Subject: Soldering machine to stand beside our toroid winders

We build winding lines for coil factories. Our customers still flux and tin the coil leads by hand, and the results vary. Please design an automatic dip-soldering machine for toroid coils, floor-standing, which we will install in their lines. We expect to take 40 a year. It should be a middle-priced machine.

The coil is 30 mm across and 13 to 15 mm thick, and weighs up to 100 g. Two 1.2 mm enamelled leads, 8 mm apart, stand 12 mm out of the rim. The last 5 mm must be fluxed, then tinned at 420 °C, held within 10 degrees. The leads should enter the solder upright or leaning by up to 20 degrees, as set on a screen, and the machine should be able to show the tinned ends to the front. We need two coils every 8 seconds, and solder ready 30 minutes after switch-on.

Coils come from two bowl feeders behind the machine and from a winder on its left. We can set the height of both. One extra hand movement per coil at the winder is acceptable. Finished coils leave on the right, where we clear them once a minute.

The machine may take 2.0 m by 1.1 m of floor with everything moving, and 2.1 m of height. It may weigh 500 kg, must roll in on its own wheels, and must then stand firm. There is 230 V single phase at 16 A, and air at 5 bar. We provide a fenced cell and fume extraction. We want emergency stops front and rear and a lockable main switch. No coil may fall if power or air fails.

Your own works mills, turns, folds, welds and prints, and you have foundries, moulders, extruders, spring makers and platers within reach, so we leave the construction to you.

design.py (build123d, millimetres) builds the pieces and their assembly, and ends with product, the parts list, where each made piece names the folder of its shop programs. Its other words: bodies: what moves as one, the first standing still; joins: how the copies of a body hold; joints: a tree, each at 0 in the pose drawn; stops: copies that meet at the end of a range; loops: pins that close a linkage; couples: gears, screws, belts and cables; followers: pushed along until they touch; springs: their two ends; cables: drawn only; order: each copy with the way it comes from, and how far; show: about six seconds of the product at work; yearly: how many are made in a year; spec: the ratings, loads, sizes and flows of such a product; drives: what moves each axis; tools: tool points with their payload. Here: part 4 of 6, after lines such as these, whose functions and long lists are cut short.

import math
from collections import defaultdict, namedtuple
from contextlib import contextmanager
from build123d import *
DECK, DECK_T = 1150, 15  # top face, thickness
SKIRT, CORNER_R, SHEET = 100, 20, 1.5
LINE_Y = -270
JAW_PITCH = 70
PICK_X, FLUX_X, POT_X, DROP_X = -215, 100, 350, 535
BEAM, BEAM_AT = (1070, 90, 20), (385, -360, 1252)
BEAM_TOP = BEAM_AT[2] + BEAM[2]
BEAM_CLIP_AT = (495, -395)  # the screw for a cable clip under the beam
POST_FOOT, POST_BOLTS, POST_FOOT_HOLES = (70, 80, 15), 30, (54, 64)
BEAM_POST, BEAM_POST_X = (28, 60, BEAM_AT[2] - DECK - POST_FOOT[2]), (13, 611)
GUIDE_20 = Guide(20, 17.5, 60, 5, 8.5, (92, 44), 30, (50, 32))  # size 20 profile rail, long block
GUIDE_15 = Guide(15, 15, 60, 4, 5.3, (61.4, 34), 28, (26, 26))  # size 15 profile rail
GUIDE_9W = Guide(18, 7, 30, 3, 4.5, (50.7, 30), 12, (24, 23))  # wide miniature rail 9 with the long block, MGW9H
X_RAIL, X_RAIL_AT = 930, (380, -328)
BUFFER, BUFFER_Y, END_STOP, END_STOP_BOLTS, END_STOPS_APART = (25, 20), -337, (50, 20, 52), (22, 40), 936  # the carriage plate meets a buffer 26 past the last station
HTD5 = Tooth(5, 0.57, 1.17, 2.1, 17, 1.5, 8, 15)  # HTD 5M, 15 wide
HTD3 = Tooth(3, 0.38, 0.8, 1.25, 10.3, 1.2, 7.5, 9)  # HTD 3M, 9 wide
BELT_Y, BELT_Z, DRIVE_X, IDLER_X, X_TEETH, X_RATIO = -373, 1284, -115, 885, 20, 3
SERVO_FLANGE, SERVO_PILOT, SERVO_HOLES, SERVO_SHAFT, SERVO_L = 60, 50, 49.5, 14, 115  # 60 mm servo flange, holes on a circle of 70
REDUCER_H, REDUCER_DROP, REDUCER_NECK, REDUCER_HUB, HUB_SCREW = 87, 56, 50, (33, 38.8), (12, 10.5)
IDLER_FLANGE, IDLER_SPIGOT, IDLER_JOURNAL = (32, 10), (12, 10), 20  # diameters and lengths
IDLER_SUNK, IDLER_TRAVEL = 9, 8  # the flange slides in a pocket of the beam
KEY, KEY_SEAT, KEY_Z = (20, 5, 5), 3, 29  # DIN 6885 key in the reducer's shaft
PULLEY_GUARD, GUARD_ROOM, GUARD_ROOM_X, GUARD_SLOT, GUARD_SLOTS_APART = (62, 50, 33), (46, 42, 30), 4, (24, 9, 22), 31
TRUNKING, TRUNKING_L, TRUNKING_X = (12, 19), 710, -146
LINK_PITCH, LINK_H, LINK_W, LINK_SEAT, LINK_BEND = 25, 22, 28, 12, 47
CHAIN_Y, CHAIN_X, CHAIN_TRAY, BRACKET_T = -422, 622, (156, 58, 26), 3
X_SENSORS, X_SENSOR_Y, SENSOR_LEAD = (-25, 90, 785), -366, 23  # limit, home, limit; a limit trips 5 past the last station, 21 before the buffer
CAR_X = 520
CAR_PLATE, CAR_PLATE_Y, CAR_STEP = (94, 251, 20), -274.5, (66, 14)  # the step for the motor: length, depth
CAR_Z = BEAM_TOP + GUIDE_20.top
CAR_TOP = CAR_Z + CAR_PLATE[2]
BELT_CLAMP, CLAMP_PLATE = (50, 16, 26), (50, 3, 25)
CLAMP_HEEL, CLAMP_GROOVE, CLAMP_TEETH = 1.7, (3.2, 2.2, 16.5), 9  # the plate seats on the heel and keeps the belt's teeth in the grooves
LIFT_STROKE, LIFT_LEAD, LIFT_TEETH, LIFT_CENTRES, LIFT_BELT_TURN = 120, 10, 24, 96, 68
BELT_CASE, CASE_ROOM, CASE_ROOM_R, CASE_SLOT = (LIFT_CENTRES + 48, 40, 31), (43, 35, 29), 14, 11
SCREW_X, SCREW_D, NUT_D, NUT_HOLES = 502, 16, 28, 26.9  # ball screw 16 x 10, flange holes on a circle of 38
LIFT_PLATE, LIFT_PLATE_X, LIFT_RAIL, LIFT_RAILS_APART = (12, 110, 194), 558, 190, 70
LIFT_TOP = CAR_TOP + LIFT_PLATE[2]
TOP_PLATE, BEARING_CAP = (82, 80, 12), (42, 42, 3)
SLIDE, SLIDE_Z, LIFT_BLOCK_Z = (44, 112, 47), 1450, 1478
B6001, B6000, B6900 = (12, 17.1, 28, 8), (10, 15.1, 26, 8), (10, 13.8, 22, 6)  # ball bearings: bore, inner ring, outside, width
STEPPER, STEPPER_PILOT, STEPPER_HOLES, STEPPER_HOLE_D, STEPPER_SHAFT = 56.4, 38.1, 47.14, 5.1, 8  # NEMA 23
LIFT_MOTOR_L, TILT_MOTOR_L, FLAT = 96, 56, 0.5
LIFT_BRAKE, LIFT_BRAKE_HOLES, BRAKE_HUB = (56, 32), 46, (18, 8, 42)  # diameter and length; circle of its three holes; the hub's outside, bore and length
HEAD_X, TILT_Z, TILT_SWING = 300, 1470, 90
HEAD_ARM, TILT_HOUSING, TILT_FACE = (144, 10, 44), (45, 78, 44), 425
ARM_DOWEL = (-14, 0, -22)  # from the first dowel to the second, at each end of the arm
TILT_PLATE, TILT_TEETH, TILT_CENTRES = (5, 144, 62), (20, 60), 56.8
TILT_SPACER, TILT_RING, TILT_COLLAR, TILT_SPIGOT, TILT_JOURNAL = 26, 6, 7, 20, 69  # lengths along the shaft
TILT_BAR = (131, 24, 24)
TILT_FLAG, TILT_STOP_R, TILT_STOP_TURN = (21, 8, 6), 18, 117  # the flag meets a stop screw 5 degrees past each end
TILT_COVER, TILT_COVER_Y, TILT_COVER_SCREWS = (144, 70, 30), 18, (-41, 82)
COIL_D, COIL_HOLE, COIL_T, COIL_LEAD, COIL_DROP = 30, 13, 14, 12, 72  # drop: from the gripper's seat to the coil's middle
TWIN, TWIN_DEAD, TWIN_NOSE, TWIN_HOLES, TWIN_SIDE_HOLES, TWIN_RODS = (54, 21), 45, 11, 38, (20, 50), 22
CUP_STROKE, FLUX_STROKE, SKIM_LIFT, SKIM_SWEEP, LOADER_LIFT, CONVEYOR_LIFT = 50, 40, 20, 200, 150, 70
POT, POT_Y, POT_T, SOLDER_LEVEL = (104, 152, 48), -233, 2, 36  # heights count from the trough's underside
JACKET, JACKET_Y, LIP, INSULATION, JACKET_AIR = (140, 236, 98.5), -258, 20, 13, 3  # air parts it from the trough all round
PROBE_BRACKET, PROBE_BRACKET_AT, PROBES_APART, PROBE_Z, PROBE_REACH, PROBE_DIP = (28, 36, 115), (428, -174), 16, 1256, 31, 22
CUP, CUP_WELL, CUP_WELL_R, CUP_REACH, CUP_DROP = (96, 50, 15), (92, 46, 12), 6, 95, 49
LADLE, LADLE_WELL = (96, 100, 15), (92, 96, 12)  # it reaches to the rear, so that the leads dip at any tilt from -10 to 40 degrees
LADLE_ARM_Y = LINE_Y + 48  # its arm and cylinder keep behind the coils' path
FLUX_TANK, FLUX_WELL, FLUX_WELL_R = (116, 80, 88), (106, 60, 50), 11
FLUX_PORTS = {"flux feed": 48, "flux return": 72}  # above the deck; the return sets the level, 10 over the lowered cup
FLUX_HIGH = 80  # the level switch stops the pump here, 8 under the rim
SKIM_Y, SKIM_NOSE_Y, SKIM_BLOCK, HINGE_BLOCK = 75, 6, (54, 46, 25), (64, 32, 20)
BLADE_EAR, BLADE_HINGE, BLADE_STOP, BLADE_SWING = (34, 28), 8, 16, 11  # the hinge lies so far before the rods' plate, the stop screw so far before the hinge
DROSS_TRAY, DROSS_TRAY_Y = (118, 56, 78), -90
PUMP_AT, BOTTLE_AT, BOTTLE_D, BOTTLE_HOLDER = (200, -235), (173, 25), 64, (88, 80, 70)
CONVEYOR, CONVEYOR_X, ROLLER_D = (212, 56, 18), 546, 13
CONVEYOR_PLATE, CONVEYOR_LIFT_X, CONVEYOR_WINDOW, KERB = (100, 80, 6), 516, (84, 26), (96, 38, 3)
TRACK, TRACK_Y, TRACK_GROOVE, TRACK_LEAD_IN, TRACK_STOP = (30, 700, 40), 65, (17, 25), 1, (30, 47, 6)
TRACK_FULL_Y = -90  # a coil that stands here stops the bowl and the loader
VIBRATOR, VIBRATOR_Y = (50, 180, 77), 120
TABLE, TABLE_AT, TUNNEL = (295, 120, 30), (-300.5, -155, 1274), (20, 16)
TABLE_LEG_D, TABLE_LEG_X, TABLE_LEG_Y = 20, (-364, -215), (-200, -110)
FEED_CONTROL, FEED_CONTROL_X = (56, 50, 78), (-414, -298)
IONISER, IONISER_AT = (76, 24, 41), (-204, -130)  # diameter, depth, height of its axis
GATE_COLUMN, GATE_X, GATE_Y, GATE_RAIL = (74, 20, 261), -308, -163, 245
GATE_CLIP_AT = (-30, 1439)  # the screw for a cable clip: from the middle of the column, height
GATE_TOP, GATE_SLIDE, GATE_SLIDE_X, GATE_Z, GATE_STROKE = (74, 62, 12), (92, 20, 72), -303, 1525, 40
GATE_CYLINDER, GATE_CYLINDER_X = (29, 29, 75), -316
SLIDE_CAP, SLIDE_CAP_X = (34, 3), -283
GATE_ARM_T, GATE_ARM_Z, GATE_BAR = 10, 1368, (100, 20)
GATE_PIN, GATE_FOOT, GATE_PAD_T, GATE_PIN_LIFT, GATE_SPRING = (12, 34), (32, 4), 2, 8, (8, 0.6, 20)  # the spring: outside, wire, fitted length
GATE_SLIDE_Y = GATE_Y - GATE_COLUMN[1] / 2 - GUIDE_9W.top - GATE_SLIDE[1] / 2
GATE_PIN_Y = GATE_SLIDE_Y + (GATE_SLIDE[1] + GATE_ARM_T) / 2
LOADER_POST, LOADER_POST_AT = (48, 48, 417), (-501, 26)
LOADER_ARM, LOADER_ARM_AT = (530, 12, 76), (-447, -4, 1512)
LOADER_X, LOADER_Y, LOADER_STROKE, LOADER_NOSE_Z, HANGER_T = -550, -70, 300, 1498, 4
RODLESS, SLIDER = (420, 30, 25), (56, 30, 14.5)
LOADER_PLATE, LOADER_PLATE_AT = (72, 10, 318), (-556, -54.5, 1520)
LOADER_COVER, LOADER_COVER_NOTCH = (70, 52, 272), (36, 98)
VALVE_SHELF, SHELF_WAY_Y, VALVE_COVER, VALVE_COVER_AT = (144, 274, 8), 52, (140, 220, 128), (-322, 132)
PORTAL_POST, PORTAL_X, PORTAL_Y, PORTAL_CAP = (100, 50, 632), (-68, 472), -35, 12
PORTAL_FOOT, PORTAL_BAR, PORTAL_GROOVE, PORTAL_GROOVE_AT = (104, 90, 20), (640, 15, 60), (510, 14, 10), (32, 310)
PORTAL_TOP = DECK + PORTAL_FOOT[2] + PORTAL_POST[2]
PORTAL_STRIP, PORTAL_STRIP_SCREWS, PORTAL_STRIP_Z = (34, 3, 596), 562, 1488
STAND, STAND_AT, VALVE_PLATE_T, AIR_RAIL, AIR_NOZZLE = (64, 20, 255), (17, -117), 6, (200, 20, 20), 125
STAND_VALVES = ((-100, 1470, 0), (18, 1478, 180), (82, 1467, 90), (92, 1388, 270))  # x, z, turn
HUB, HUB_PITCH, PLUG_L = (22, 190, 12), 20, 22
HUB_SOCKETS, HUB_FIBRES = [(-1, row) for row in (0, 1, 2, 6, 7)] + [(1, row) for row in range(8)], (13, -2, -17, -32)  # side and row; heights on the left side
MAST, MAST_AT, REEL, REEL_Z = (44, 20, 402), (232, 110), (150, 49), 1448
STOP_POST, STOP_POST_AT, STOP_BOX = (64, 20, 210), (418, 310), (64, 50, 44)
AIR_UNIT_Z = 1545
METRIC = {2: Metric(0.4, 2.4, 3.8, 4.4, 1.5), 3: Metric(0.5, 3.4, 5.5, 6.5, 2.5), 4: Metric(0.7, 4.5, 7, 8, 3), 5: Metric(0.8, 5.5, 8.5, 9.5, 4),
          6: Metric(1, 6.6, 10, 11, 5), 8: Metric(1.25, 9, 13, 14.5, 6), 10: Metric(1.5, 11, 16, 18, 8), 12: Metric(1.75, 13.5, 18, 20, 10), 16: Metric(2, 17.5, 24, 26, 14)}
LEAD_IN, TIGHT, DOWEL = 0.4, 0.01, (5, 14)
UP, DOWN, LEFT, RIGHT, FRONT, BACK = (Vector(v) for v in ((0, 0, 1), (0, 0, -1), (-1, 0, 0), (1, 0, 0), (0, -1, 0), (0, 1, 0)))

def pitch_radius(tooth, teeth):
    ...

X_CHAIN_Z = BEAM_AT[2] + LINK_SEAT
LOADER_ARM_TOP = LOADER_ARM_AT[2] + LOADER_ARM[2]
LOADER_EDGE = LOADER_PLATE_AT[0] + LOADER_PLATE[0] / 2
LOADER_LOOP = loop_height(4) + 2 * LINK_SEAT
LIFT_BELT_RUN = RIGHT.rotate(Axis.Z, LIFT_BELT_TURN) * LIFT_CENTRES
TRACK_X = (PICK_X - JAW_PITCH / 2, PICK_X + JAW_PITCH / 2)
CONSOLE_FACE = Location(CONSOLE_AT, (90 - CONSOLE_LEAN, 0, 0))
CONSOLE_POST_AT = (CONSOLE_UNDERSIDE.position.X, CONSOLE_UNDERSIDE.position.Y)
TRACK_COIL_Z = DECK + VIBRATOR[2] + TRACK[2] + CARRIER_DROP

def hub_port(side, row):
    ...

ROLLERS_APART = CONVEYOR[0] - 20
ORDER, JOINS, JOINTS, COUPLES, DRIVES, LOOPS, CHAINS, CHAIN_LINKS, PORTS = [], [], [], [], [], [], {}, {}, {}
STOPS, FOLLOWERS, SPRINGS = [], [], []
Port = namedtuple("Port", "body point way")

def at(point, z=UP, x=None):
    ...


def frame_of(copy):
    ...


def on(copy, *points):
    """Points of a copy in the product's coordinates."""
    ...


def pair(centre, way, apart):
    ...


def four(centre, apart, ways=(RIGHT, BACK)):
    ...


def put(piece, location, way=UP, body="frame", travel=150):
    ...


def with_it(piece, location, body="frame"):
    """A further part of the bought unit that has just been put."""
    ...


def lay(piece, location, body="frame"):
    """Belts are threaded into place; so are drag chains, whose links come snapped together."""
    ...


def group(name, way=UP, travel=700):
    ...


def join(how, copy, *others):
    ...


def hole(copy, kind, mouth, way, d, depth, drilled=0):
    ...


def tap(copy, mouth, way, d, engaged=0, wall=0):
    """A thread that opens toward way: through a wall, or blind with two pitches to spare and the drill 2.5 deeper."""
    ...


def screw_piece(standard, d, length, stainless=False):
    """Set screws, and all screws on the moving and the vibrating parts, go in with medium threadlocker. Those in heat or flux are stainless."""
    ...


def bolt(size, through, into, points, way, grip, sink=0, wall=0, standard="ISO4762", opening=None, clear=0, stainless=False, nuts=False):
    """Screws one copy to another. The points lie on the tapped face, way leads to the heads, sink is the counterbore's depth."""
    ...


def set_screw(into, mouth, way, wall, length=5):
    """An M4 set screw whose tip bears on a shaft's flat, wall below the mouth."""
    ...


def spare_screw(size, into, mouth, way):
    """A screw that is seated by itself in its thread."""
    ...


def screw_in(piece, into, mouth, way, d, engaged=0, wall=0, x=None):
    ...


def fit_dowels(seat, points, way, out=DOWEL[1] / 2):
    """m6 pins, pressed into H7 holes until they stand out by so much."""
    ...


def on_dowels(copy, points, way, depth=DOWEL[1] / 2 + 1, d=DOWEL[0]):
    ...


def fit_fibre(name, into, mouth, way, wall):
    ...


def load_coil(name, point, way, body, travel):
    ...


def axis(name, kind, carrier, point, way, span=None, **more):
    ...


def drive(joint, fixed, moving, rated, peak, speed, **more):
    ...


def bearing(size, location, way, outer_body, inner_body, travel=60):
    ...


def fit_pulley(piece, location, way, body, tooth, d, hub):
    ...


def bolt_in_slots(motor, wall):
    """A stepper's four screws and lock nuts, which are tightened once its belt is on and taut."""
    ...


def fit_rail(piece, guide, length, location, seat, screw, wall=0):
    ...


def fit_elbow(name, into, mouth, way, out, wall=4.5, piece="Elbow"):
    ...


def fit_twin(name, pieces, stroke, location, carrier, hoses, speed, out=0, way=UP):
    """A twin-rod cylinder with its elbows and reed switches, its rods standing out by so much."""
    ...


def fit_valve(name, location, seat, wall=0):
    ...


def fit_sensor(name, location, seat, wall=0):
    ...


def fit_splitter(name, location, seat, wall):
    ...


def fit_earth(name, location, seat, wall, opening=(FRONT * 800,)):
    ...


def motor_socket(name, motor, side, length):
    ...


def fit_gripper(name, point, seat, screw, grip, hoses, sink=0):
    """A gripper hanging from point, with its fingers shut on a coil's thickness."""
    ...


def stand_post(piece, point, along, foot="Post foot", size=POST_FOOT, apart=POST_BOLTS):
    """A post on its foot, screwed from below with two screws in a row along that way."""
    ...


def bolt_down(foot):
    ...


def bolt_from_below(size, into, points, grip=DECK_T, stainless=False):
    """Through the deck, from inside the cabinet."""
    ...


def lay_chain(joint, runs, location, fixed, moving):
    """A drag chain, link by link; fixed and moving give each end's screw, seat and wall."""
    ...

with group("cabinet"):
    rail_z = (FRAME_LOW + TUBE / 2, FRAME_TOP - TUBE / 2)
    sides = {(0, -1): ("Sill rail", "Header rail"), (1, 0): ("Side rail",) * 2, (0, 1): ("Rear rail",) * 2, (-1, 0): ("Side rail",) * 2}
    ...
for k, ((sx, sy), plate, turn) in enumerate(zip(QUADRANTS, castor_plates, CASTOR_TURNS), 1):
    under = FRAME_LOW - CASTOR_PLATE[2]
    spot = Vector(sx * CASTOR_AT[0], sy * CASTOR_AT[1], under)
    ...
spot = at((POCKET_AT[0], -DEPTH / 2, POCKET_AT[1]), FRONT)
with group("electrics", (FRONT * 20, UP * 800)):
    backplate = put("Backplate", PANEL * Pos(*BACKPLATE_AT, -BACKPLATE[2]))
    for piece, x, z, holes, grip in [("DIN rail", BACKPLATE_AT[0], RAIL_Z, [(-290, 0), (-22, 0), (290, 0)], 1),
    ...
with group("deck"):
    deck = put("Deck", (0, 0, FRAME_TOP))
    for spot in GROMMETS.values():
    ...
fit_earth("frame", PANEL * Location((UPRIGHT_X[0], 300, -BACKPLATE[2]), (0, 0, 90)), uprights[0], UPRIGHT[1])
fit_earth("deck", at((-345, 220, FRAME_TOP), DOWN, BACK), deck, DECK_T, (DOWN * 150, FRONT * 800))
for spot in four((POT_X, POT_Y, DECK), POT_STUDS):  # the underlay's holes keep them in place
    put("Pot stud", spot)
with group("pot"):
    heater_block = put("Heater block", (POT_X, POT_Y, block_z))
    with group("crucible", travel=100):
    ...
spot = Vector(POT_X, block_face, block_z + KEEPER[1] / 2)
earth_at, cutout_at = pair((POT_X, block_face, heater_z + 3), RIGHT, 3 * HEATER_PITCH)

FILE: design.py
fit_earth("pot", at(earth_at, FRONT, DOWN), heater_block, 0, [FRONT * 150])
jacket_rear = JACKET_Y + JACKET[1] / 2
join("rests", put("Rear insulation", (POT_X, jacket_rear - 2 - INSULATION / 2, DECK), (BACK * 80, UP * 150)), deck)
jacket_back = put("Jacket back", (POT_X, jacket_rear, DECK), BACK)
bolt("M5x10", jacket_back, deck, pair((POT_X, jacket_rear + LIP / 2 + 2, DECK), RIGHT, 124), UP, SHEET, wall=DECK_T, standard="ISO7380")
join("rests", put("Pot insulation", (POT_X, JACKET_Y, DECK), FRONT, travel=300), deck)
jacket = put("Pot jacket", at((POT_X, JACKET_Y, DECK + JACKET[2]), DOWN, LEFT), FRONT, travel=300)
bolt("M5x10", jacket, deck, pair((POT_X, JACKET_Y - (JACKET[1] + LIP) / 2 - 2, DECK), RIGHT, 110), UP, SHEET, wall=DECK_T, standard="ISO7380")

# One probe measures the solder's temperature, the other its level
with group("probes", travel=150):
    bracket = put("Probe bracket", (*PROBE_BRACKET_AT, DECK))
    probes = []
    for piece, spot in zip(("Pot probe", "Level probe"), pair((*PROBE_BRACKET_AT, PROBE_Z), BACK, PROBES_APART)):
        hole(bracket, "clear", spot, RIGHT, METRIC[6].clear, BRACKET_T)
        probes.append(put(piece, at(spot, LEFT, DOWN), LEFT))
        put("Probe nut", at(spot + RIGHT * BRACKET_T, RIGHT), RIGHT)
bolt("M5x10", bracket, deck, on(bracket, *pair((PROBE_BRACKET[0] - 8, 0, 0), BACK, 20)), UP, BRACKET_T, wall=DECK_T, standard="ISO7380")

# The dross tray is welded tight. It stands under the pot's lip between four screw heads, and is lifted over one and drawn out to the left
with group("dross tray", (LEFT * 150, UP * 150)):
    tray = put("Dross tray", (POT_X, DROSS_TRAY_Y, DECK))
    for way in (FRONT, BACK):
        join("weld", put("Tray side", at(Vector(POT_X, DROSS_TRAY_Y, DECK + DROSS_TRAY[2] / 2) + way * (DROSS_TRAY[1] / 2 - SHEET), way), way), tray)  # TIG
join("rests", tray, deck)
fence = [side + METRIC[3].bore for side in DROSS_TRAY[:2]]
for spot in on(tray, *pair((0, 0, 0), RIGHT, fence[0]), *pair((0, fence[1] / 2, 0), RIGHT, 80)):
    screw_in(screw_piece("ISO4762", 3, 8), deck, spot, UP, 3, 8)

# The flux circulates: one channel of the pump fills the tank from the bottle, the faster one draws off all that reaches the return.
# With the cup unscrewed, the tank lifts off its dowels to be washed
pins = fit_dowels(deck, pair((FLUX_X, LINE_Y, DECK), RIGHT, 80), UP)
tank = join("rests", on_dowels(put("Flux tank", (FLUX_X, LINE_Y, DECK)), pins, UP, d=METRIC[5].clear), deck)
level_switch = screw_in("Level switch", tank, (FLUX_X - 25, LINE_Y + FLUX_TANK[1] / 2, DECK + FLUX_HIGH), BACK, 8, 13, (FLUX_TANK[1] - FLUX_WELL[1]) / 2)
for name, z in FLUX_PORTS.items():
    fit_elbow(name, tank, (FLUX_X + 25, LINE_Y + FLUX_TANK[1] / 2, DECK + z), BACK, RIGHT, (FLUX_TANK[1] - FLUX_WELL[1]) / 2, "Flux elbow")
pump = put("Flux pump", (*PUMP_AT, DECK))
bolt("M5x10", pump, deck, four((*PUMP_AT, DECK), (50, 56)), UP, 4, wall=DECK_T, standard="ISO7380")
holder = put("Bottle holder", (*BOTTLE_AT, DECK))
bolt("M5x10", holder, deck, pair((*BOTTLE_AT, DECK), RIGHT, BOTTLE_HOLDER[0] + LIP + 5), UP, SHEET, wall=DECK_T, standard="ISO7380")
join("rests", put("Flux bottle", (*BOTTLE_AT, DECK)), deck)

# Both cups rise out of their baths
for name, pieces, stroke, x, arm_y, cup_y, speed in (("flux cup", ("Flux cylinder", "Flux rods", "Dip cup"), FLUX_STROKE, FLUX_X, LINE_Y, LINE_Y, 80),
                                                     ("solder cup", ("Cup cylinder", "Cup rods", "Ladle"), CUP_STROKE, POT_X, LADLE_ARM_Y, LINE_Y + (LADLE[1] - CUP[1]) / 2, 50)):
    spot = Vector(x - CUP_REACH, arm_y, DECK)
    with group(f"{name} cylinder"):
        cylinder, rods = fit_twin(name, pieces, stroke, at(spot, x=FRONT), "frame", LEFT, speed)
    bolt_from_below("M4x25", cylinder, pair(spot, BACK, TWIN_HOLES))
    nose = frame_of(rods).origin
    with group(name, travel=120):
        cup_arm = put("Cup arm", nose, body=name)
        join("weld", put(pieces[2], nose + Vector(CUP_REACH, cup_y - arm_y, -CUP_DROP), RIGHT, name), cup_arm)  # TIG
    bolt("M4x8", cup_arm, rods, pair(nose, BACK, TWIN_HOLES), UP, POT_T, wall=8, standard="ISO7380", stainless=True)

# The skimmer reaches over the bath, dips, and draws the dross up the beach into the tray. Both its cylinders stay 145 behind the solder
with group("skimmer"):
    cylinder, rods = fit_twin("skim lift", ("Skim cylinder", "Skim rods"), SKIM_LIFT, at((POT_X, SKIM_Y, DECK), x=LEFT), "frame", BACK, 200, out=SKIM_LIFT)
    nose = frame_of(rods).origin
    skim_block = put("Skimmer block", nose, body="skim lift")
    bolt("M4x25", skim_block, rods, pair(nose, RIGHT, TWIN_HOLES), UP, 18, SKIM_BLOCK[2] - 18, 8)
    seat = nose + UP * SKIM_BLOCK[2]
    spot = Vector(POT_X, SKIM_NOSE_Y + SKIM_SWEEP + TWIN_DEAD + TWIN_NOSE, seat.Z + TWIN[1] / 2)
    sweeper, rods = fit_twin("skim sweep", ("Sweep cylinder", "Sweep rods"), SKIM_SWEEP, at(spot, FRONT, LEFT), "skim lift", UP, 250)
    bolt("M4x30", sweeper, skim_block, four(seat, (TWIN_HOLES, TWIN_SIDE_HOLES[1] - TWIN_SIDE_HOLES[0])), UP, TWIN[1])
    nose = frame_of(rods).origin
    hinge_block = put("Hinge block", nose - Vector(0, *HINGE_BLOCK[1:]) / 2, FRONT, "skim sweep")
    bolt("M4x40", hinge_block, rods, pair(nose, RIGHT, TWIN_HOLES), FRONT, HINGE_BLOCK[1], wall=8)
    spot = nose + FRONT * BLADE_HINGE
    blade = put("Skimmer", spot, UP, "skimmer")
    for way in (LEFT, RIGHT):
        screw_in("Skimmer pin", hinge_block, spot + way * (HINGE_BLOCK[0] / 2), way, 4, 6)
        blade_stop = screw_in(screw_piece("ISO4762", 4, 6, stainless=True), hinge_block, spot + way * (HINGE_BLOCK[0] / 2) + FRONT * BLADE_STOP, way, 4, 6)
bolt_from_below("M4x25", cylinder, pair((POT_X, SKIM_Y, DECK), RIGHT, TWIN_HOLES))
axis("skimmer", "hinge", "skim sweep", spot, LEFT, (0, BLADE_SWING))
STOPS += [{"joint": "skimmer", "at": end, "between": [blade, blade_stop]} for end in (0, BLADE_SWING)]
FOLLOWERS.append({"joint": "skimmer", "between": [blade, trough], "toward": -1})

# The conveyor rises until the leads stand on its belt, sinks with the coils, and carries them to the shelf
spot = Vector(CONVEYOR_LIFT_X, LINE_Y, DECK + KERB[2])
conveyor_plate = put("Conveyor plate", spot, body="conveyor lift")
bolt("M4x10", conveyor_plate, conveyor_rods, pair(spot, RIGHT, TWIN_HOLES), UP, 3.5, CONVEYOR_PLATE[2] - 3.5, 8, "ISO7380")
spot = Vector(CONVEYOR_X, LINE_Y, spot.Z + CONVEYOR_PLATE[2])
conveyor = put("Conveyor frame", spot, body="conveyor lift")
roller_spots = dict(zip(("conveyor", "conveyor idler"), pair(spot + UP * (CONVEYOR[2] / 2), RIGHT, ROLLERS_APART)))
rollers = [with_it("Conveyor roller", at(point, BACK), name) for name, point in roller_spots.items()]
band = with_it("Conveyor belt", at(spot + UP * (CONVEYOR[2] / 2), BACK), "conveyor lift")
bolt("M5x10", conveyor, conveyor_plate, on(conveyor_plate, *four((0, 0, CONVEYOR_PLATE[2]), (80, CONVEYOR[1] + 12))), UP, 4, wall=CONVEYOR_PLATE[2], standard="ISO7380")
for name, point in roller_spots.items():
    axis(name, "hinge", "conveyor lift", point, BACK)
COUPLES.append({"follows": "conveyor idler", "drive": "conveyor", "between": rollers[::-1], "belt": band})
drive("conveyor", conveyor, rollers[0], 0.1, 0.2, 900)

for k, (x, outside) in enumerate(zip(TRACK_X, (LEFT, RIGHT)), 1):
    vibrator = put("Vibrator", (x, VIBRATOR_Y, DECK))
    bolt("M6x25", vibrator, deck, pair((x, VIBRATOR_Y, DECK), BACK, VIBRATOR[1] + 20), UP, 12, wall=DECK_T)
    track = put("Feed track", (x, TRACK_Y, DECK + VIBRATOR[2]))
    bolt("M4x20", track, vibrator, pair((x, VIBRATOR_Y, DECK + VIBRATOR[2]), BACK, 110), UP, 10.5, TRACK[2] - TRACK_GROOVE[1] - 10.5, 12)
    spot = on(track, (0, -TRACK[1] / 2, 0))[0]
    track_stop = put("Track stop", at(spot + UP * (TRACK_STOP[1] / 2), FRONT), FRONT, travel=60)
    bolt("M4x16", track_stop, track, pair(spot + UP * 7.5, RIGHT, 14), FRONT, TRACK_STOP[2])
    fit_fibre(f"coil there {k}", track_stop, (x, spot.Y - TRACK_STOP[2], TRACK_COIL_Z - 4), FRONT, TRACK_STOP[2])  # it looks at the winding
    fit_fibre(f"track full {k}", track, Vector(x, TRACK_FULL_Y, TRACK_COIL_Z - 12) + outside * (TRACK[0] / 2), outside, (TRACK[0] - TRACK_GROOVE[0]) / 2)
    for n in range(3):
        join("rests", load_coil(f"track {k} coil {n + 1}", (x, GATE_PIN_Y + n * (COIL_D + 1), TRACK_COIL_Z), UP, "frame", 60), track)

# While the head picks, the gate takes the queue's push off the foremost coils: on each track a sprung pad holds the fourth
table_top = TABLE_AT[2] + TABLE[2]
gate_face, gate_top_z = GATE_Y - GATE_COLUMN[1] / 2, table_top + GATE_COLUMN[2]

with group("gate"):
    table = put("Gate table", TABLE_AT)
    column = put("Gate column", (GATE_X, GATE_Y, table_top))
    bolt("M6x25", table, column, pair((GATE_X, GATE_Y, table_top), RIGHT, 50), DOWN, 14, 16)
    fit_earth("table", at((-330, -125, TABLE_AT[2]), DOWN, BACK), table, 0, [DOWN * 40])
    table_legs = []
    for x in TABLE_LEG_X:
        for y in TABLE_LEG_Y:
            table_legs.append(put("Table leg", (x, y, DECK), DOWN))
            bolt("M6x25", table, table_legs[-1], [(x, y, TABLE_AT[2])], UP, 14, 16)
    for x in FEED_CONTROL_X:
        controller = put("Feed controller", (x, -175, TABLE_AT[2] - FEED_CONTROL[2]), DOWN)
        bolt("M4x30", table, controller, pair((x, -190, TABLE_AT[2]), RIGHT, 40), UP, 21, 9)
    ioniser = put("Ioniser", (*IONISER_AT, table_top))
    bolt("M4x12", ioniser, table, on(ioniser, *pair((0, 0, 0), RIGHT, IONISER[0] + 12)), UP, 4)
    fit_rail("Gate rail", GUIDE_9W, GATE_RAIL, at((GATE_X, gate_face, table_top + 4 + GATE_RAIL / 2), FRONT, UP), column, "M3x8")
    spare_screw("M4x10", column, (GATE_X + GATE_CLIP_AT[0], gate_face, GATE_CLIP_AT[1]), FRONT)
    gate_block = put("Gate block", at((GATE_X, gate_face, GATE_Z), FRONT, UP), body="gate")
    gate_slide = put("Gate slide", (GATE_SLIDE_X, GATE_SLIDE_Y, GATE_Z), FRONT, "gate")
    bolt("M3x16", gate_slide, gate_block, on(gate_block, *four((0, 0, GUIDE_9W.top), GUIDE_9W.holes)), FRONT, 13.5, GATE_SLIDE[1] - 13.5, 3)
    slide_cap = put("Slide cap", at((SLIDE_CAP_X, GATE_SLIDE_Y - GATE_SLIDE[1] / 2, GATE_Z), FRONT), FRONT, "gate")
    bolt("M3x8", slide_cap, gate_slide, on(slide_cap, *[p.position for p in PolarLocations(11.5, 6)]), FRONT, SLIDE_CAP[1])
    with group("gate arm", travel=60):
        gate_arm = put("Gate arm", (PICK_X, GATE_PIN_Y, GATE_ARM_Z), body="gate")
        for k, x in enumerate(TRACK_X, 1):
            name, seat = f"gate pin {k}", Vector(x, GATE_PIN_Y, GATE_ARM_Z - GATE_SPRING[2])
            gate_screw, spring, pin = put("Gate screw", seat, (UP * 55, FRONT * 60), name), put("Gate spring", seat, DOWN, "gate"), put("Gate pin", seat, DOWN, name)
            tap(pin, seat, UP, 5, 9.5)
            join("glue", put("Gate pad", (x, GATE_PIN_Y, GATE_ARM_Z - GATE_PIN_LIFT - GATE_PIN[1]), DOWN, name), pin)  # silicone adhesive
            axis(name, "slide", "gate", seat, UP, (0, GATE_PIN_LIFT))  # the coil pushes it up against its spring
            STOPS += [{"joint": name, "at": 0, "between": [gate_screw, gate_arm]}, {"joint": name, "at": GATE_PIN_LIFT, "between": [pin, gate_arm]}]
            SPRINGS.append({"copy": spring, "from": [name, list(seat)], "to": ["gate", [x, GATE_PIN_Y, GATE_ARM_Z]]})
    bolt("M4x16", gate_arm, gate_slide, pair((GATE_SLIDE_X + GATE_SLIDE[0] / 2 - 6, GATE_PIN_Y - GATE_ARM_T / 2, GATE_Z), UP, 28), BACK, GATE_ARM_T)
    with group("gate cylinder", travel=100):
        gate_top = put("Gate top", (GATE_X, GATE_Y, gate_top_z))
        spot = Vector(GATE_CYLINDER_X, GATE_SLIDE_Y, gate_top_z + GATE_TOP[2])
        cylinder, rod = put("Gate cylinder", spot), with_it("Gate rod", spot, "gate")
        bolt("M4x16", gate_top, cylinder, four(spot, (18, 18)), DOWN, 7.5, 4.5)
        for letter, z in (("A", GATE_CYLINDER[2] - 8), ("B", 20)):
            fit_elbow(f"gate {letter}", cylinder, spot + Vector(0, GATE_CYLINDER[1] / 2, z), BACK, LEFT)
    tap(gate_slide, (GATE_CYLINDER_X, GATE_SLIDE_Y, GATE_Z + GATE_SLIDE[2] / 2), UP, 5, 9)
    bolt("M5x20", gate_top, column, pair((GATE_X, GATE_Y, gate_top_z), RIGHT, 56), UP, GATE_TOP[2])
for leg in table_legs:
    bolt_from_below("M6x25", leg, [frame_of(leg).origin])
axis("gate", "slide", "frame", spot, UP, (-GATE_STROKE, 0))
drive("gate", cylinder, rod, 75, 100, 100)

# The loader takes a coil in its carrier from the arm of a coupled winder, and sets it on the left track unless that is full
arm_face, loader_face = LOADER_ARM_AT[1] - LOADER_ARM[1] / 2, LOADER_PLATE_AT[1] - LOADER_PLATE[1] / 2
with group("loader"):
    loader_post, foot = stand_post("Loader post", LOADER_POST_AT, RIGHT)
    loader_arm = put("Loader arm", LOADER_ARM_AT, FRONT)
    arm_z = LOADER_ARM_AT[2] + LOADER_ARM[2] / 2
    bolt("M6x20", loader_arm, loader_post, four((LOADER_POST_AT[0], arm_face + LOADER_ARM[1], arm_z), (28, 44), (RIGHT, UP)), FRONT, 5.5, 6.5)
    rodless = put("Rodless cylinder", at((LOADER_X + LOADER_STROKE / 2, arm_face, arm_z), FRONT), FRONT)
    slider = with_it("Rodless slider", at((LOADER_X, arm_face, arm_z), FRONT), "loader")
    bolt("M4x30", rodless, loader_arm, on(rodless, *four((0, 0, 0), (RODLESS[0] - 16, 18))), FRONT, 20, 5, LOADER_ARM[1])
    for letter, side in (("A", -1), ("B", 1)):
        fit_elbow(f"loader {letter}", rodless, on(rodless, (side * (RODLESS[0] / 2 - 22), -RODLESS[1] / 2, 12))[0], DOWN, LEFT * side)
    loader_plate = put("Loader plate", LOADER_PLATE_AT, FRONT, "loader")
    bolt("M4x12", loader_plate, slider, on(slider, *four((0, 0, RODLESS[2] + SLIDER[2]), (36, 18))), FRONT, 5.5, 4.5)
    with group("loader lift", FRONT, 100):
        spot = Vector(LOADER_X, LOADER_Y, LOADER_NOSE_Z)
        cylinder, rods = fit_twin("loader lift", ("Long cylinder", "Long rods"), LOADER_LIFT, at(spot + UP * (LOADER_LIFT + TWIN_DEAD + TWIN_NOSE), DOWN, LEFT), "loader", UP, 300)
        with group("loader hand", DOWN, 120):
            hanger = put("Loader hanger", spot, body="loader lift")
            fit_gripper("loader grip", spot + DOWN * HANGER_T, hanger, "M3x8", HANGER_T, RIGHT)
        bolt("M4x10", hanger, rods, pair(spot, RIGHT, TWIN_HOLES), DOWN, HANGER_T, wall=8)
    bolt("M4x30", cylinder, loader_plate, on(cylinder, *[p for z in TWIN_SIDE_HOLES for p in pair((0, TWIN[1] / 2, z), RIGHT, TWIN_HOLES)]), FRONT, TWIN[1], wall=LOADER_PLATE[1])
    for name, z in (("loader lift", 1742), ("loader grip", 1800)):
        fit_valve(name, at((LOADER_X - 15, loader_face, z), FRONT), loader_plate, LOADER_PLATE[1])
    fit_splitter("loader", at((LOADER_EDGE - 14, loader_face + LOADER_PLATE[1], 1775), BACK, UP), loader_plate, LOADER_PLATE[1])
    chain_x = LOADER_EDGE + 23
    spot = Vector(chain_x - 3.5 * LINK_PITCH, loader_face + LOADER_PLATE[1], LOADER_ARM_TOP + LOADER_LOOP)
    bracket = put("Loader bracket", spot, BACK, "loader")
    bolt("M4x10", bracket, loader_plate, pair(spot + UP * 24, UP, 14), BACK, BRACKET_T, wall=LOADER_PLATE[1], standard="ISO7380")
    lay_chain("loader", (8, 4, 5), at((chain_x, LOADER_ARM_AT[1], LOADER_ARM_TOP + LINK_SEAT), UP, LEFT), ("M3x8", loader_arm, 0), ("M3x6", bracket, BRACKET_T))
    lay_chain("loader lift", (5, 4, 5), at((LOADER_EDGE + LINK_SEAT, LOADER_PLATE_AT[1], LOADER_NOSE_Z + 76), RIGHT, UP), ("M3x8", loader_plate, 0), ("M3x6", hanger, HANGER_T))
    spot = Vector(LOADER_EDGE - LOADER_PLATE[0], loader_face + LOADER_PLATE[1], LOADER_PLATE_AT[2] + LOADER_PLATE[2] + 1 - LOADER_COVER[2])
    cover = put("Loader cover", spot + LEFT * SHEET, FRONT, "loader")
    bolt("M4x8", cover, loader_plate, pair(spot + Vector(0, -LOADER_PLATE[1] / 2, 207), UP, 105), LEFT, SHEET, standard="ISO7380")
    valve_shelf = put("Valve shelf", (VALVE_COVER_AT[0], arm_face + VALVE_SHELF[1] / 2, LOADER_ARM_TOP))
    bolt("M5x20", valve_shelf, loader_arm, [(VALVE_COVER_AT[0] + x, LOADER_ARM_AT[1], LOADER_ARM_TOP) for x in (-56, 0, 56)], UP, VALVE_SHELF[2])
    spot = Vector(*VALVE_COVER_AT, LOADER_ARM_TOP + VALVE_SHELF[2])
    for name, y in (("gate", -10), ("loader", 60)):
        fit_valve(name, at(spot + Vector(12, y, 0), x=LEFT), valve_shelf, VALVE_SHELF[2])
    fit_splitter("shelf", at(spot + Vector(-54, 20, 0), x=BACK), valve_shelf, VALVE_SHELF[2])
    cover = put("Valve cover", at(spot + UP * VALVE_COVER[2], DOWN, LEFT))
    bolt("M4x8", cover, valve_shelf, four(spot, (100, VALVE_COVER[1] + LIP + 2)), UP, 1, wall=VALVE_SHELF[2], standard="ISO7380")
bolt_down(foot)
axis("loader", "slide", "frame", frame_of(slider).origin, RIGHT, (0, LOADER_STROKE))
drive("loader", rodless, slider, 140, 157, 300)

# The portal
portal_posts = []
for piece, x in zip(("Left portal post", "Right portal post"), PORTAL_X):
    with group(piece.lower()):
        post, foot = stand_post(piece, (x, PORTAL_Y), RIGHT, "Portal foot", PORTAL_FOOT, 60)
    bolt_down(foot)
    portal_posts.append(post)
spot = Vector(PORTAL_X[0], PORTAL_Y, PORTAL_TOP - PORTAL_CAP)
bolt("M6x20", put("Portal cap", spot), portal_posts[0], pair(spot, RIGHT, 60), UP, 6, PORTAL_CAP - 6)
portal_bar = put("Portal bar", (sum(PORTAL_X) / 2, PORTAL_Y + PORTAL_POST[1] / 2, PORTAL_TOP), BACK)
for post, x in zip(portal_posts, PORTAL_X):
    bolt("M8x30", portal_bar, post, four((x, PORTAL_Y + PORTAL_POST[1] / 2, PORTAL_TOP - 46), (30, 36), (RIGHT, UP)), BACK, PORTAL_BAR[1])
spot = Vector(PORTAL_X[0], PORTAL_Y - PORTAL_POST[1] / 2, PORTAL_STRIP_Z)
bolt("M10x25", put("Portal strip", spot, FRONT), portal_posts[0], pair(spot, UP, PORTAL_STRIP_SCREWS), FRONT, PORTAL_STRIP[1], standard="ISO7380")
spot = Vector(PORTAL_X[0], spot.Y + PORTAL_GROOVE[2], DECK + PORTAL_FOOT[2] + PORTAL_GROOVE_AT[1] + (PORTAL_GROOVE[0] - PORTAL_GROOVE[1]) / 2)
for point in pair(spot, RIGHT, 2 * PORTAL_GROOVE_AT[0]):  # a screw head in the upper end of each groove
    spare_screw("M6x10", portal_posts[0], point, FRONT)
AIR_UNIT_AT = Vector(PORTAL_X[0] + PORTAL_POST[0] / 2, PORTAL_Y, AIR_UNIT_Z)
air_unit = put("Air unit", AIR_UNIT_AT, RIGHT)
with_it("Air unit knob", AIR_UNIT_AT + Vector(32, 0, 20))
bolt("M5x12", air_unit, portal_posts[0], pair(AIR_UNIT_AT + DOWN * 90, BACK, 26), RIGHT, 4)

# The valve stand for both cups and the skimmer
with group("valve stand"):
    stand, foot = stand_post("Valve stand", STAND_AT, RIGHT)
    stand_top = Vector(*STAND_AT, DECK + POST_FOOT[2] + STAND[2])
    spot = stand_top + BACK * (STAND[1] / 2)
    valve_plate = put("Valve plate", spot, BACK)
    bolt("M6x16", valve_plate, stand, four(spot + DOWN * 65, (40, 60), (RIGHT, UP)), BACK, VALVE_PLATE_T)
    AIR_RAIL_AT = stand_top + LEFT * ((AIR_RAIL[0] - STAND[0]) / 2 - 62)
    air_rail = put("Air rail", AIR_RAIL_AT)
    bolt("M5x30", air_rail, stand, pair(stand_top, RIGHT, 40), UP, AIR_RAIL[2])
    screw_in("Air nozzle", air_rail, AIR_RAIL_AT + Vector(AIR_RAIL[0] / 2, 0, AIR_RAIL[2] / 2), RIGHT, 12, 12)
    for name, (x, z, turn) in zip(("flux cup", "solder cup", "skim sweep", "skim lift"), STAND_VALVES):
        fit_valve(name, at((x, spot.Y, z), FRONT) * Rot(0, 0, turn), valve_plate, VALVE_PLATE_T)
    HUB_AT = stand_top + Vector(-14, -STAND[1] / 2, -115)
    hub = put("Sensor hub", at(HUB_AT, FRONT), FRONT)
    bolt("M3x16", hub, stand, pair(HUB_AT, UP, 176), FRONT, HUB[2] - 3, 3)
    for side, row in HUB_SOCKETS:
        put("Hub plug", at(on(hub, hub_port(side, row))[0], RIGHT * side), RIGHT * side, travel=12)
bolt_down(foot)

# The solder wire feed and the rear emergency stop
with group("wire feed"):
    mast, foot = stand_post("Wire mast", MAST_AT, RIGHT)
    FEEDER_AT = Vector(MAST_AT[0], MAST_AT[1] + 4, DECK + POST_FOOT[2] + MAST[2])
    bolt("M4x12", put("Wire feeder", FEEDER_AT), mast, pair(FEEDER_AT + FRONT * 6, RIGHT, 28), UP, 5)
    spot = Vector(MAST_AT[0] - MAST[0] / 2, MAST_AT[1], REEL_Z)
    put("Solder reel", at(spot + LEFT * 0.5, LEFT), LEFT, "reel")
    screw_in("Reel pin", mast, spot, LEFT, 8, 13)
    axis("reel", "hinge", "frame", spot, RIGHT)
bolt_down(foot)
with group("rear stop"):
    post, foot = stand_post("Stop post", STOP_POST_AT, RIGHT)
    REAR_STOP_AT = Vector(*STOP_POST_AT, DECK + POST_FOOT[2] + STOP_POST[2])
    stop_box = put("Rear stop box", REAR_STOP_AT)
    with_it("Rear stop head", at(REAR_STOP_AT + Vector(-STOP_BOX[0] / 2 - 22, 0, STOP_BOX[2] / 2), LEFT))
    bolt("M4x12", stop_box, post, pair(REAR_STOP_AT, RIGHT, 44), UP, 4, STOP_BOX[2] - 4)
bolt_down(foot)

# The beam with its rail and drive
beam_posts = []
for k, x in enumerate(BEAM_POST_X, 1):
    with group(f"beam post {k}"):
        post, foot = stand_post("Beam post", (x, BEAM_AT[1]), BACK)
    bolt_down(foot)
    beam_posts.append(post)
with group("beam"):
    beam = put("Beam", BEAM_AT)
    fit_rail("X rail", GUIDE_20, X_RAIL, at((*X_RAIL_AT, BEAM_TOP)), beam, "M5x20")
    SERVO_AT = Vector(DRIVE_X, BELT_Y + REDUCER_NECK, BEAM_AT[2] - REDUCER_DROP)
    with group("x drive", DOWN, 100):
        spot = Vector(DRIVE_X, BELT_Y, BEAM_AT[2])
        reducer, output = put("Reducer", spot), with_it("Reducer output", spot, "x pulley")
        reducer_input = with_it("Reducer input", at(SERVO_AT + FRONT * 4, FRONT, UP), "x servo")
        servo, servo_shaft = put("X servo", at(SERVO_AT, FRONT, LEFT), BACK), with_it("X servo shaft", at(SERVO_AT, FRONT), "x servo")
        bolt("M4x12", reducer_input, join("clamp", reducer_input, servo_shaft), [SERVO_AT + Vector(-0.75, -HUB_SCREW[0], HUB_SCREW[1])], RIGHT, 4, 13, 14)
        bolt("M5x12", servo, reducer, four(SERVO_AT, (SERVO_HOLES,) * 2, (RIGHT, UP)), BACK, 5)
        put("Key", at(spot + Vector(KEY_SEAT - SERVO_SHAFT / 2, 0, KEY_Z), LEFT, UP), LEFT, "x pulley", 40)
        x_pulley = fit_pulley("X pulley", at((DRIVE_X, BELT_Y, BELT_Z), DOWN), UP, "x pulley", HTD5, SERVO_SHAFT, 25)
    bolt("M5x20", beam, reducer, four(spot, (SERVO_HOLES,) * 2), UP, 12, 8)
    for name, x in zip(("x left limit", "x home", "x right limit"), X_SENSORS):
        fit_sensor(name, at((x, X_SENSOR_Y, BEAM_TOP)), beam)
    chain_tray = put("Chain tray", (CHAIN_X + 4, CHAIN_Y + 41, BEAM_AT[2]), DOWN)
    bolt("M5x10", chain_tray, beam, on(chain_tray, *pair((CHAIN_TRAY[0] / 2, -11, 0), RIGHT, 110)), DOWN, BRACKET_T, standard="ISO7380")
    spare_screw("M6x10", beam, (*BEAM_CLIP_AT, BEAM_AT[2]), DOWN)
    join("glue", put("Trunking", (TRUNKING_X, BEAM_AT[1] - (BEAM[1] + TRUNKING[0]) / 2, BEAM_AT[2] + BEAM[2] / 2), FRONT), beam)
for post, x in zip(beam_posts, BEAM_POST_X):
    bolt("M8x25", beam, post, pair((x, BEAM_AT[1], BEAM_AT[2]), BACK, POST_BOLTS - 2), UP, 11, 9)

# The carriage with the lift
rail_face, car_step_z = LIFT_PLATE_X - LIFT_PLATE[0] / 2, CAR_TOP - CAR_STEP[1]
SCREW_AT, LIFT_MOTOR_AT = Vector(SCREW_X, LINE_Y, CAR_TOP), Vector(SCREW_X, LINE_Y, car_step_z) + LIFT_BELT_RUN
with group("carriage", RIGHT, 500):
    x_block = put("X block", (CAR_X, X_RAIL_AT[1], BEAM_TOP), body="x")
    carriage = put("Carriage plate", (CAR_X, CAR_PLATE_Y, CAR_Z), body="x")
    bolt("M5x20", carriage, x_block, on(x_block, *four((0, 0, GUIDE_20.top), GUIDE_20.holes)), UP, 14.7, 5.3, 6)
    spot = Vector(CAR_X, BELT_Y - pitch_radius(HTD5, X_TEETH) + HTD5.land, CAR_Z - BELT_CLAMP[2])
    belt_clamp = put("Belt clamp", spot + BACK * (BELT_CLAMP[1] / 2), DOWN, "x")
    bolt("M5x20", carriage, belt_clamp, on(belt_clamp, *pair((0, 0, BELT_CLAMP[2]), RIGHT, 16)), UP, 13, 7)
    pins = fit_dowels(carriage, [Vector(LIFT_PLATE_X, LINE_Y + y, CAR_TOP) for y in (-44, 26)], UP)
    lift_plate = on_dowels(put("Lift plate", (LIFT_PLATE_X, LINE_Y, CAR_TOP), body="x"), pins, UP)
    bolt("M5x25", carriage, lift_plate, [(LIFT_PLATE_X, LINE_Y + y, CAR_TOP) for y in (-28, 8, 44)], DOWN, 14, 6)
    datum = Vector(rail_face, LINE_Y - (LIFT_RAILS_APART + GUIDE_15.width + DOWEL[0]) / 2, CAR_TOP + LIFT_PLATE[2] / 2)
    fit_dowels(lift_plate, pair(datum, UP, 120), LEFT, 3)  # the front rail is pushed against them, and the slide aligns the rear one
    lift_blocks = []
    for point in pair((rail_face, LINE_Y, 0), BACK, LIFT_RAILS_APART):
        fit_rail("Lift rail", GUIDE_15, LIFT_RAIL, at(point + UP * (CAR_TOP + LIFT_PLATE[2] / 2), LEFT, UP), lift_plate, "M4x20", LIFT_PLATE[0])
        lift_blocks.append(put("Lift block", at(point + UP * LIFT_BLOCK_Z, LEFT, UP), body="lift"))
    fit_sensor("lift home", at((rail_face, LINE_Y + 11.7, LIFT_TOP - 20), LEFT, UP), lift_plate, LIFT_PLATE[0])
    fit_sensor("lift limit", at((rail_face, LINE_Y - 11.7, CAR_TOP + 15), LEFT, DOWN), lift_plate, LIFT_PLATE[0])
    LIFT_LEADS_AT = Vector(rail_face, LINE_Y + 4, CAR_TOP + 64)
    hole(lift_plate, "clear", LIFT_LEADS_AT, RIGHT, 10, LIFT_PLATE[0])
    for way in (1, -1):
        join("glue", put("Bumper", SCREW_AT + Vector(8, -30) * way, body="x"), carriage)
    for k in (2, 1):  # the cap clamps their outer rings, the nut their inner ones
        bearing(6001, SCREW_AT + DOWN * (k * B6001[3]), UP, "x", "lift screw")
    bolt("M3x8", put("Bearing cap", SCREW_AT, body="x"), carriage, four(SCREW_AT, (32, 32)), UP, BEARING_CAP[2], standard="ISO7380")
    slide = put("Lift slide", (SCREW_X, LINE_Y, SLIDE_Z), LEFT, "lift")
    for lift_block in lift_blocks:
        bolt("M4x40", slide, lift_block, on(lift_block, *four((0, 0, GUIDE_15.top), GUIDE_15.holes)), LEFT, 36, SLIDE[0] - 36, 5)
    nut_at = Vector(SCREW_X, LINE_Y, SLIDE_Z + SLIDE[2])
    ball_screw, ball_nut = put("Ball screw", SCREW_AT, body="lift screw", travel=260), with_it("Ball nut", nut_at, "lift")
    bolt("M5x20", ball_nut, slide, four(nut_at, (NUT_HOLES,) * 2), UP, 10)
    put("Bearing nut", at(SCREW_AT + DOWN * (2 * B6001[3]), DOWN), DOWN, "lift screw")
    _, inner = bearing(6000, (SCREW_X, LINE_Y, LIFT_TOP), UP, "x", "lift screw")
    join("press", inner, ball_screw)
    pins = fit_dowels(lift_plate, pair((LIFT_PLATE_X - 0.5, LINE_Y, LIFT_TOP), BACK, 32), UP)
    with group("top plate", travel=100):
        top_plate = on_dowels(put("Top plate", (SCREW_X, LINE_Y, LIFT_TOP), body="x"), pins, UP, TOP_PLATE[2])
        for spot in pair((SCREW_X, LINE_Y, LIFT_TOP), BACK, 40):
            join("glue", put("Bumper", at(spot, DOWN), DOWN, "x"), top_plate)
    bolt("M5x16", top_plate, lift_plate, pair((LIFT_PLATE_X - 0.5, LINE_Y, LIFT_TOP), BACK, 56), UP, 6.5, 5.5)
    spot = Vector(SCREW_X, LINE_Y, LIFT_TOP + TOP_PLATE[2])  # here the brake holds the head without the belt
    lift_brake, brake_hub = put("Lift brake", spot, body="x"), with_it("Brake hub", spot, "lift screw")
    bolt("M3x35", lift_brake, top_plate, on(lift_brake, *[p.position for p in PolarLocations(LIFT_BRAKE_HOLES / 2, 3)]), UP, LIFT_BRAKE[1] - 4, 4)
    set_screw(brake_hub, on(brake_hub, (BRAKE_HUB[0] / 2, 0, BRAKE_HUB[2] - 5))[0], RIGHT, (BRAKE_HUB[0] - BRAKE_HUB[1]) / 2 + FLAT)
    PORTS["lift brake"] = Port("x", on(lift_brake, (0, LIFT_BRAKE[0] / 2, 12))[0], BACK)
    lift_motor, lift_shaft = put("Lift motor", at(LIFT_MOTOR_AT, DOWN, FRONT), body="x"), with_it("Lift motor shaft", at(LIFT_MOTOR_AT, DOWN), "lift motor")
    bolt_in_slots(lift_motor, CAR_PLATE[2] - CAR_STEP[1])
    spot = Vector(SCREW_X, LINE_Y, CAR_Z - 21)
    lift_pulleys = [fit_pulley("Lift motor pulley", at(spot + LIFT_BELT_RUN), DOWN, "lift motor", HTD3, STEPPER_SHAFT, 18),
                    fit_pulley("Screw pulley", at(spot), DOWN, "lift screw", HTD3, 10, 20)]
    lift_belt = lay("Lift belt", at(spot, x=LIFT_BELT_RUN), "x")
    belt_case = put("Belt case", at(Vector(SCREW_X, LINE_Y, CAR_Z - BELT_CASE[2]) + LIFT_BELT_RUN / 2, x=LIFT_BELT_RUN), DOWN, "x")
    bolt("M4x30", belt_case, carriage, on(belt_case, (-16, 0, BELT_CASE[2]), (6, 0, BELT_CASE[2])), DOWN, 24, BELT_CASE[2] - 24)
    fit_valve("grip 2", at((LIFT_PLATE_X + LIFT_PLATE[0] / 2, LINE_Y - 4, 1440), RIGHT, FRONT) * Rot(0, 0, 180), lift_plate, LIFT_PLATE[0])
    fit_splitter("carriage", at((LIFT_PLATE_X + LIFT_PLATE[0] / 2, LINE_Y - 19, CAR_TOP + 44), RIGHT, UP), lift_plate, LIFT_PLATE[0])

# The idler: a screw in the beam's end draws its flange along the pocket to tighten the belt, and the M8 clamps it down
spot = Vector(IDLER_X, BELT_Y, BEAM_TOP)
with group("idler", travel=60):
    axle = put("Idler axle", spot)
    with group("idler pulley", travel=40):
        idler = put("X idler", (IDLER_X, BELT_Y, BELT_Z), body="x idler")
        for way in (UP, DOWN):
            outer, inner = bearing(6900, at(Vector(IDLER_X, BELT_Y, BELT_Z) + way * 4, way), way, "x idler", "frame")
            join("press", outer, idler)
            join("press", inner, axle)
    washer = put("Axle washer", spot + UP * (IDLER_JOURNAL + 2))
    bolt("M4x10", washer, axle, [spot + UP * (IDLER_JOURNAL + 2)], UP, 2)
x_belt = lay("X belt", (DRIVE_X, BELT_Y, BELT_Z))
rim = IDLER_FLANGE[0] / 2
bolt("M4x25", beam, axle, [spot + Vector(rim, 0, -IDLER_SUNK / 2)], RIGHT, BEAM_AT[0] + BEAM[0] / 2 - IDLER_X - rim, wall=rim - 2)
put("Idler washer", at(spot + DOWN * BEAM[2], DOWN), DOWN)
tap(axle, spot + DOWN * (IDLER_SUNK + IDLER_SPIGOT[1]), DOWN, 8, 12)
put(screw_piece("ISO4762", 8, 16), at(spot + DOWN * (BEAM[2] + 3), DOWN), DOWN, travel=20)
spot = frame_of(belt_clamp).origin + FRONT * (BELT_CLAMP[1] / 2)
clamp_plate = put("Clamp plate", spot + FRONT * (CLAMP_HEEL + CLAMP_PLATE[1] / 2), FRONT, "x")
bolt("M4x10", clamp_plate, belt_clamp, pair(spot + Vector(0, -CLAMP_HEEL, 20.2), RIGHT, 38), FRONT, CLAMP_PLATE[1])
for x, way in ((DRIVE_X, RIGHT), (IDLER_X, LEFT)):
    guard = put("Pulley guard", at(Vector(x, BELT_Y, BEAM_TOP) - way * GUARD_ROOM_X, x=way))
    bolt("M4x35", guard, beam, on(guard, *pair((6 - PULLEY_GUARD[0] / 2, 0, 0), BACK, 30)), UP, 28.5, PULLEY_GUARD[2] - 28.5)
    spot = Vector(X_RAIL_AT[0], BUFFER_Y, BEAM_TOP) - way * (END_STOPS_APART / 2)
    end_stop = put("End stop", at(spot - way * (END_STOP[0] / 2), x=way))
    bolt("M6x30", end_stop, beam, [spot - way * back for back in END_STOP_BOLTS], UP, 16, END_STOP[2] - 16, BEAM[2])
    screw_in("Buffer", end_stop, spot + UP * (GUIDE_20.top + CAR_PLATE[2] / 2), way, 6, 10)

# The head
TILT_AT = Vector(TILT_FACE, LINE_Y, TILT_Z)
TILT_MOTOR_AT, arm_y = TILT_AT + BACK * TILT_CENTRES, LINE_Y - SLIDE[1] / 2
with group("head", LEFT, 120):
    housing = put("Tilt housing", TILT_AT, body="lift")
    shaft_at = TILT_AT + LEFT * (2 * B6001[3] + TILT_SPACER)
    with group("tilt spindle", RIGHT, 100):  # pressed together by its inner rings; the motor plate then clamps the outer ones
        tilt_shaft = put("Tilt shaft", at(shaft_at, RIGHT, UP), body="tilt")
        join("press", bearing(6001, at(shaft_at, RIGHT), RIGHT, "lift", "tilt", 80)[1], tilt_shaft)
        for piece, body in (("Inner spacer", "tilt"), ("Bearing spacer", "lift")):
            put(piece, at(shaft_at + RIGHT * B6001[3], RIGHT), RIGHT, body)
        join("press", bearing(6001, at(TILT_AT, LEFT), RIGHT, "lift", "tilt")[1], tilt_shaft)
    tilt_plate = put("Tilt motor plate", TILT_AT, RIGHT, "lift")
    bolt("M4x12", tilt_plate, housing, four(TILT_AT + FRONT * 41, (12, 30), (BACK, UP)), RIGHT, TILT_PLATE[0])
    tilt_motor = put("Tilt motor", at(TILT_MOTOR_AT, RIGHT, UP), LEFT, "lift")
    tilt_motor_shaft = with_it("Tilt motor shaft", at(TILT_MOTOR_AT, RIGHT, UP), "tilt motor")
    bolt_in_slots(tilt_motor, TILT_PLATE[0])
    put("Pulley spacer", at(TILT_AT, RIGHT), RIGHT, "tilt")
    spot = TILT_AT + RIGHT * (TILT_RING + HTD3.flange + HTD3.face / 2)
    tilt_pulleys = [fit_pulley("Tilt motor pulley", at(spot + BACK * TILT_CENTRES, RIGHT, UP), RIGHT, "tilt motor", HTD3, STEPPER_SHAFT, 18),
                    fit_pulley("Tilt pulley", at(spot, RIGHT, UP), RIGHT, "tilt", HTD3, B6001[0], 24)]
    tilt_belt = lay("Tilt belt", at(spot + BACK * TILT_CENTRES, RIGHT, FRONT), "lift")
    cover_posts = [TILT_AT + Vector(TILT_PLATE[0], y, 0) for y in TILT_COVER_SCREWS]
    for spot in cover_posts:
        put("Cover spacer", at(spot, RIGHT), RIGHT, "lift")
    cover = put("Tilt cover", at(TILT_AT + Vector(TILT_PLATE[0] + TILT_COVER[2] + 1, TILT_COVER_Y, 0), LEFT), RIGHT, "lift")
    bolt("M3x35", cover, tilt_plate, cover_posts, RIGHT, TILT_COVER[2] + 1, wall=TILT_PLATE[0])
    fit_sensor("tilt home", at(TILT_AT + Vector(-TILT_HOUSING[0], -24.5, 0), LEFT, DOWN), housing)
    for side in (-1, 1):
        screw_in(screw_piece("ISO4762", 3, 8), housing, TILT_AT + LEFT * TILT_HOUSING[0] + DOWN.rotate(Axis.X, side * TILT_STOP_TURN) * TILT_STOP_R, LEFT, 3, 8)
    bar_at = shaft_at + LEFT * TILT_COLLAR
    tilt_bar = put("Tilt bar", bar_at, LEFT, "tilt")
    for x in (-7, -15):
        set_screw(tilt_bar, bar_at + Vector(x, 0, TILT_BAR[2] / 2), UP, (TILT_BAR[2] - B6001[0]) / 2 + FLAT)
    flag = put("Tilt flag", bar_at + Vector(3 - TILT_FLAG[0] / 2, 0, -TILT_BAR[2] / 2 - TILT_FLAG[2]), DOWN, "tilt")
    bolt("M3x10", flag, tilt_bar, pair(bar_at + Vector(-10.5, 0, -TILT_BAR[2] / 2), RIGHT, 7), DOWN, TILT_FLAG[2], wall=(TILT_BAR[2] - B6001[0]) / 2 + FLAT, standard="ISO7380")
    GRIP_AT = pair((HEAD_X, LINE_Y, TILT_Z - TILT_BAR[2] / 2), RIGHT, JAW_PITCH)
    for k, spot in enumerate(GRIP_AT, 1):
        fit_gripper(f"grip {k}", spot, tilt_bar, "M3x25", 20, RIGHT, 4)
        load_coil(f"gripped coil {k}", spot + DOWN * COIL_DROP, DOWN, "tilt", 40)
    arm_seats = [Vector(x, arm_y, LIFT_BLOCK_Z) for x in (TILT_FACE - TILT_HOUSING[0] / 2, SCREW_X)]
    arm_pins = [[seat, seat + Vector(ARM_DOWEL)] for seat in arm_seats]
    fit_dowels(housing, arm_pins[0], FRONT)
    head_arm = put("Head arm", (TILT_FACE - TILT_HOUSING[0] + HEAD_ARM[0] / 2, arm_y - HEAD_ARM[1] / 2, SLIDE_Z), FRONT, "lift")
    on_dowels(head_arm, arm_pins[0] + arm_pins[1], FRONT, HEAD_ARM[1])
    bolt("M6x20", head_arm, housing, pair(arm_seats[0], RIGHT, 24), FRONT, HEAD_ARM[1])
    fit_valve("grip 1", at((448, arm_y - HEAD_ARM[1], SLIDE_Z + HEAD_ARM[2] / 2), FRONT, UP), head_arm, HEAD_ARM[1])
fit_dowels(slide, arm_pins[1], FRONT)
bolt("M6x20", head_arm, slide, pair(arm_seats[1], RIGHT, 24), FRONT, HEAD_ARM[1])
guard = put("Lift guard", (CAR_X + 6, -360, CAR_TOP), FRONT, "x")
bolt("M4x8", guard, carriage, on(guard, *pair((0, -13, 0), RIGHT, 62)), UP, 2, standard="ISO7380")
chain_bracket = put("Chain bracket", (CAR_X + 10, CHAIN_Y + 10, CAR_TOP), body="x")
bolt("M4x10", chain_bracket, carriage, on(chain_bracket, (6, 21, 0), (16, 21, 0)), UP, BRACKET_T, standard="ISO7380")
lay_chain("x", (11, 5, 11), at((CHAIN_X, CHAIN_Y, X_CHAIN_Z)), ("M3x6", chain_tray, BRACKET_T), ("M3x6", chain_bracket, BRACKET_T))

# The three programmable axes
motor_socket("x servo", servo, SERVO_FLANGE, SERVO_L)
motor_socket("lift motor", lift_motor, STEPPER, LIFT_MOTOR_L)
motor_socket("tilt motor", tilt_motor, STEPPER, TILT_MOTOR_L)

axis("x", "slide", "frame", (CAR_X, X_RAIL_AT[1], CAR_Z), RIGHT, (PICK_X - HEAD_X, DROP_X - HEAD_X))
axis("x pulley", "hinge", "frame", (DRIVE_X, BELT_Y, BELT_Z), UP)
axis("x idler", "hinge", "frame", (IDLER_X, BELT_Y, BELT_Z), UP)
axis("x servo", "hinge", "frame", SERVO_AT, FRONT)
axis("lift", "slide", "x", nut_at, UP, (-LIFT_STROKE, 0))  # it picks at -114, and travels no lower than -70
axis("lift screw", "hinge", "x", SCREW_AT, UP)
axis("lift motor", "hinge", "x", LIFT_MOTOR_AT, UP)
axis("tilt", "hinge", "lift", TILT_AT, RIGHT, (-TILT_SWING, TILT_SWING))
axis("tilt motor", "hinge", "lift", TILT_MOTOR_AT, RIGHT)
COUPLES += [
    {"follows": "x pulley", "drive": "x", "ratio": 360 / (X_TEETH * HTD5.pitch), "between": [x_pulley, belt_clamp], "belt": x_belt},
    {"follows": "x idler", "drive": "x pulley", "between": [idler, x_pulley], "belt": x_belt},
    {"follows": "x servo", "drive": "x pulley", "ratio": X_RATIO, "between": [reducer_input, output], "unit": True},
    {"follows": "lift screw", "drive": "lift", "ratio": -360 / LIFT_LEAD, "between": [ball_screw, ball_nut], "unit": True},
    {"follows": "lift motor", "drive": "lift screw", "between": lift_pulleys, "belt": lift_belt},
    {"follows": "tilt motor", "drive": "tilt", "between": tilt_pulleys, "belt": tilt_belt},
]
drive("x", servo, servo_shaft, 225, 650, 800)  # 1.27 N m x 3 x 0.94 on a radius of 15.9
drive("lift", lift_motor, lift_shaft, 560, 1100, 150, brake=True)  # 1 N m running and 2 holding, lead 10, efficiency 0.9; the brake sits on the screw
drive("tilt", tilt_motor, tilt_motor_shaft, 2.3, 3.6, 180)  # 1.2 N m x 3; the belt carries 2.3 for good

# The console: a TIG-welded post under the screen's housing
spot = Vector(*CONSOLE_POST_AT, DECK)
face = Plane(CONSOLE_FACE)
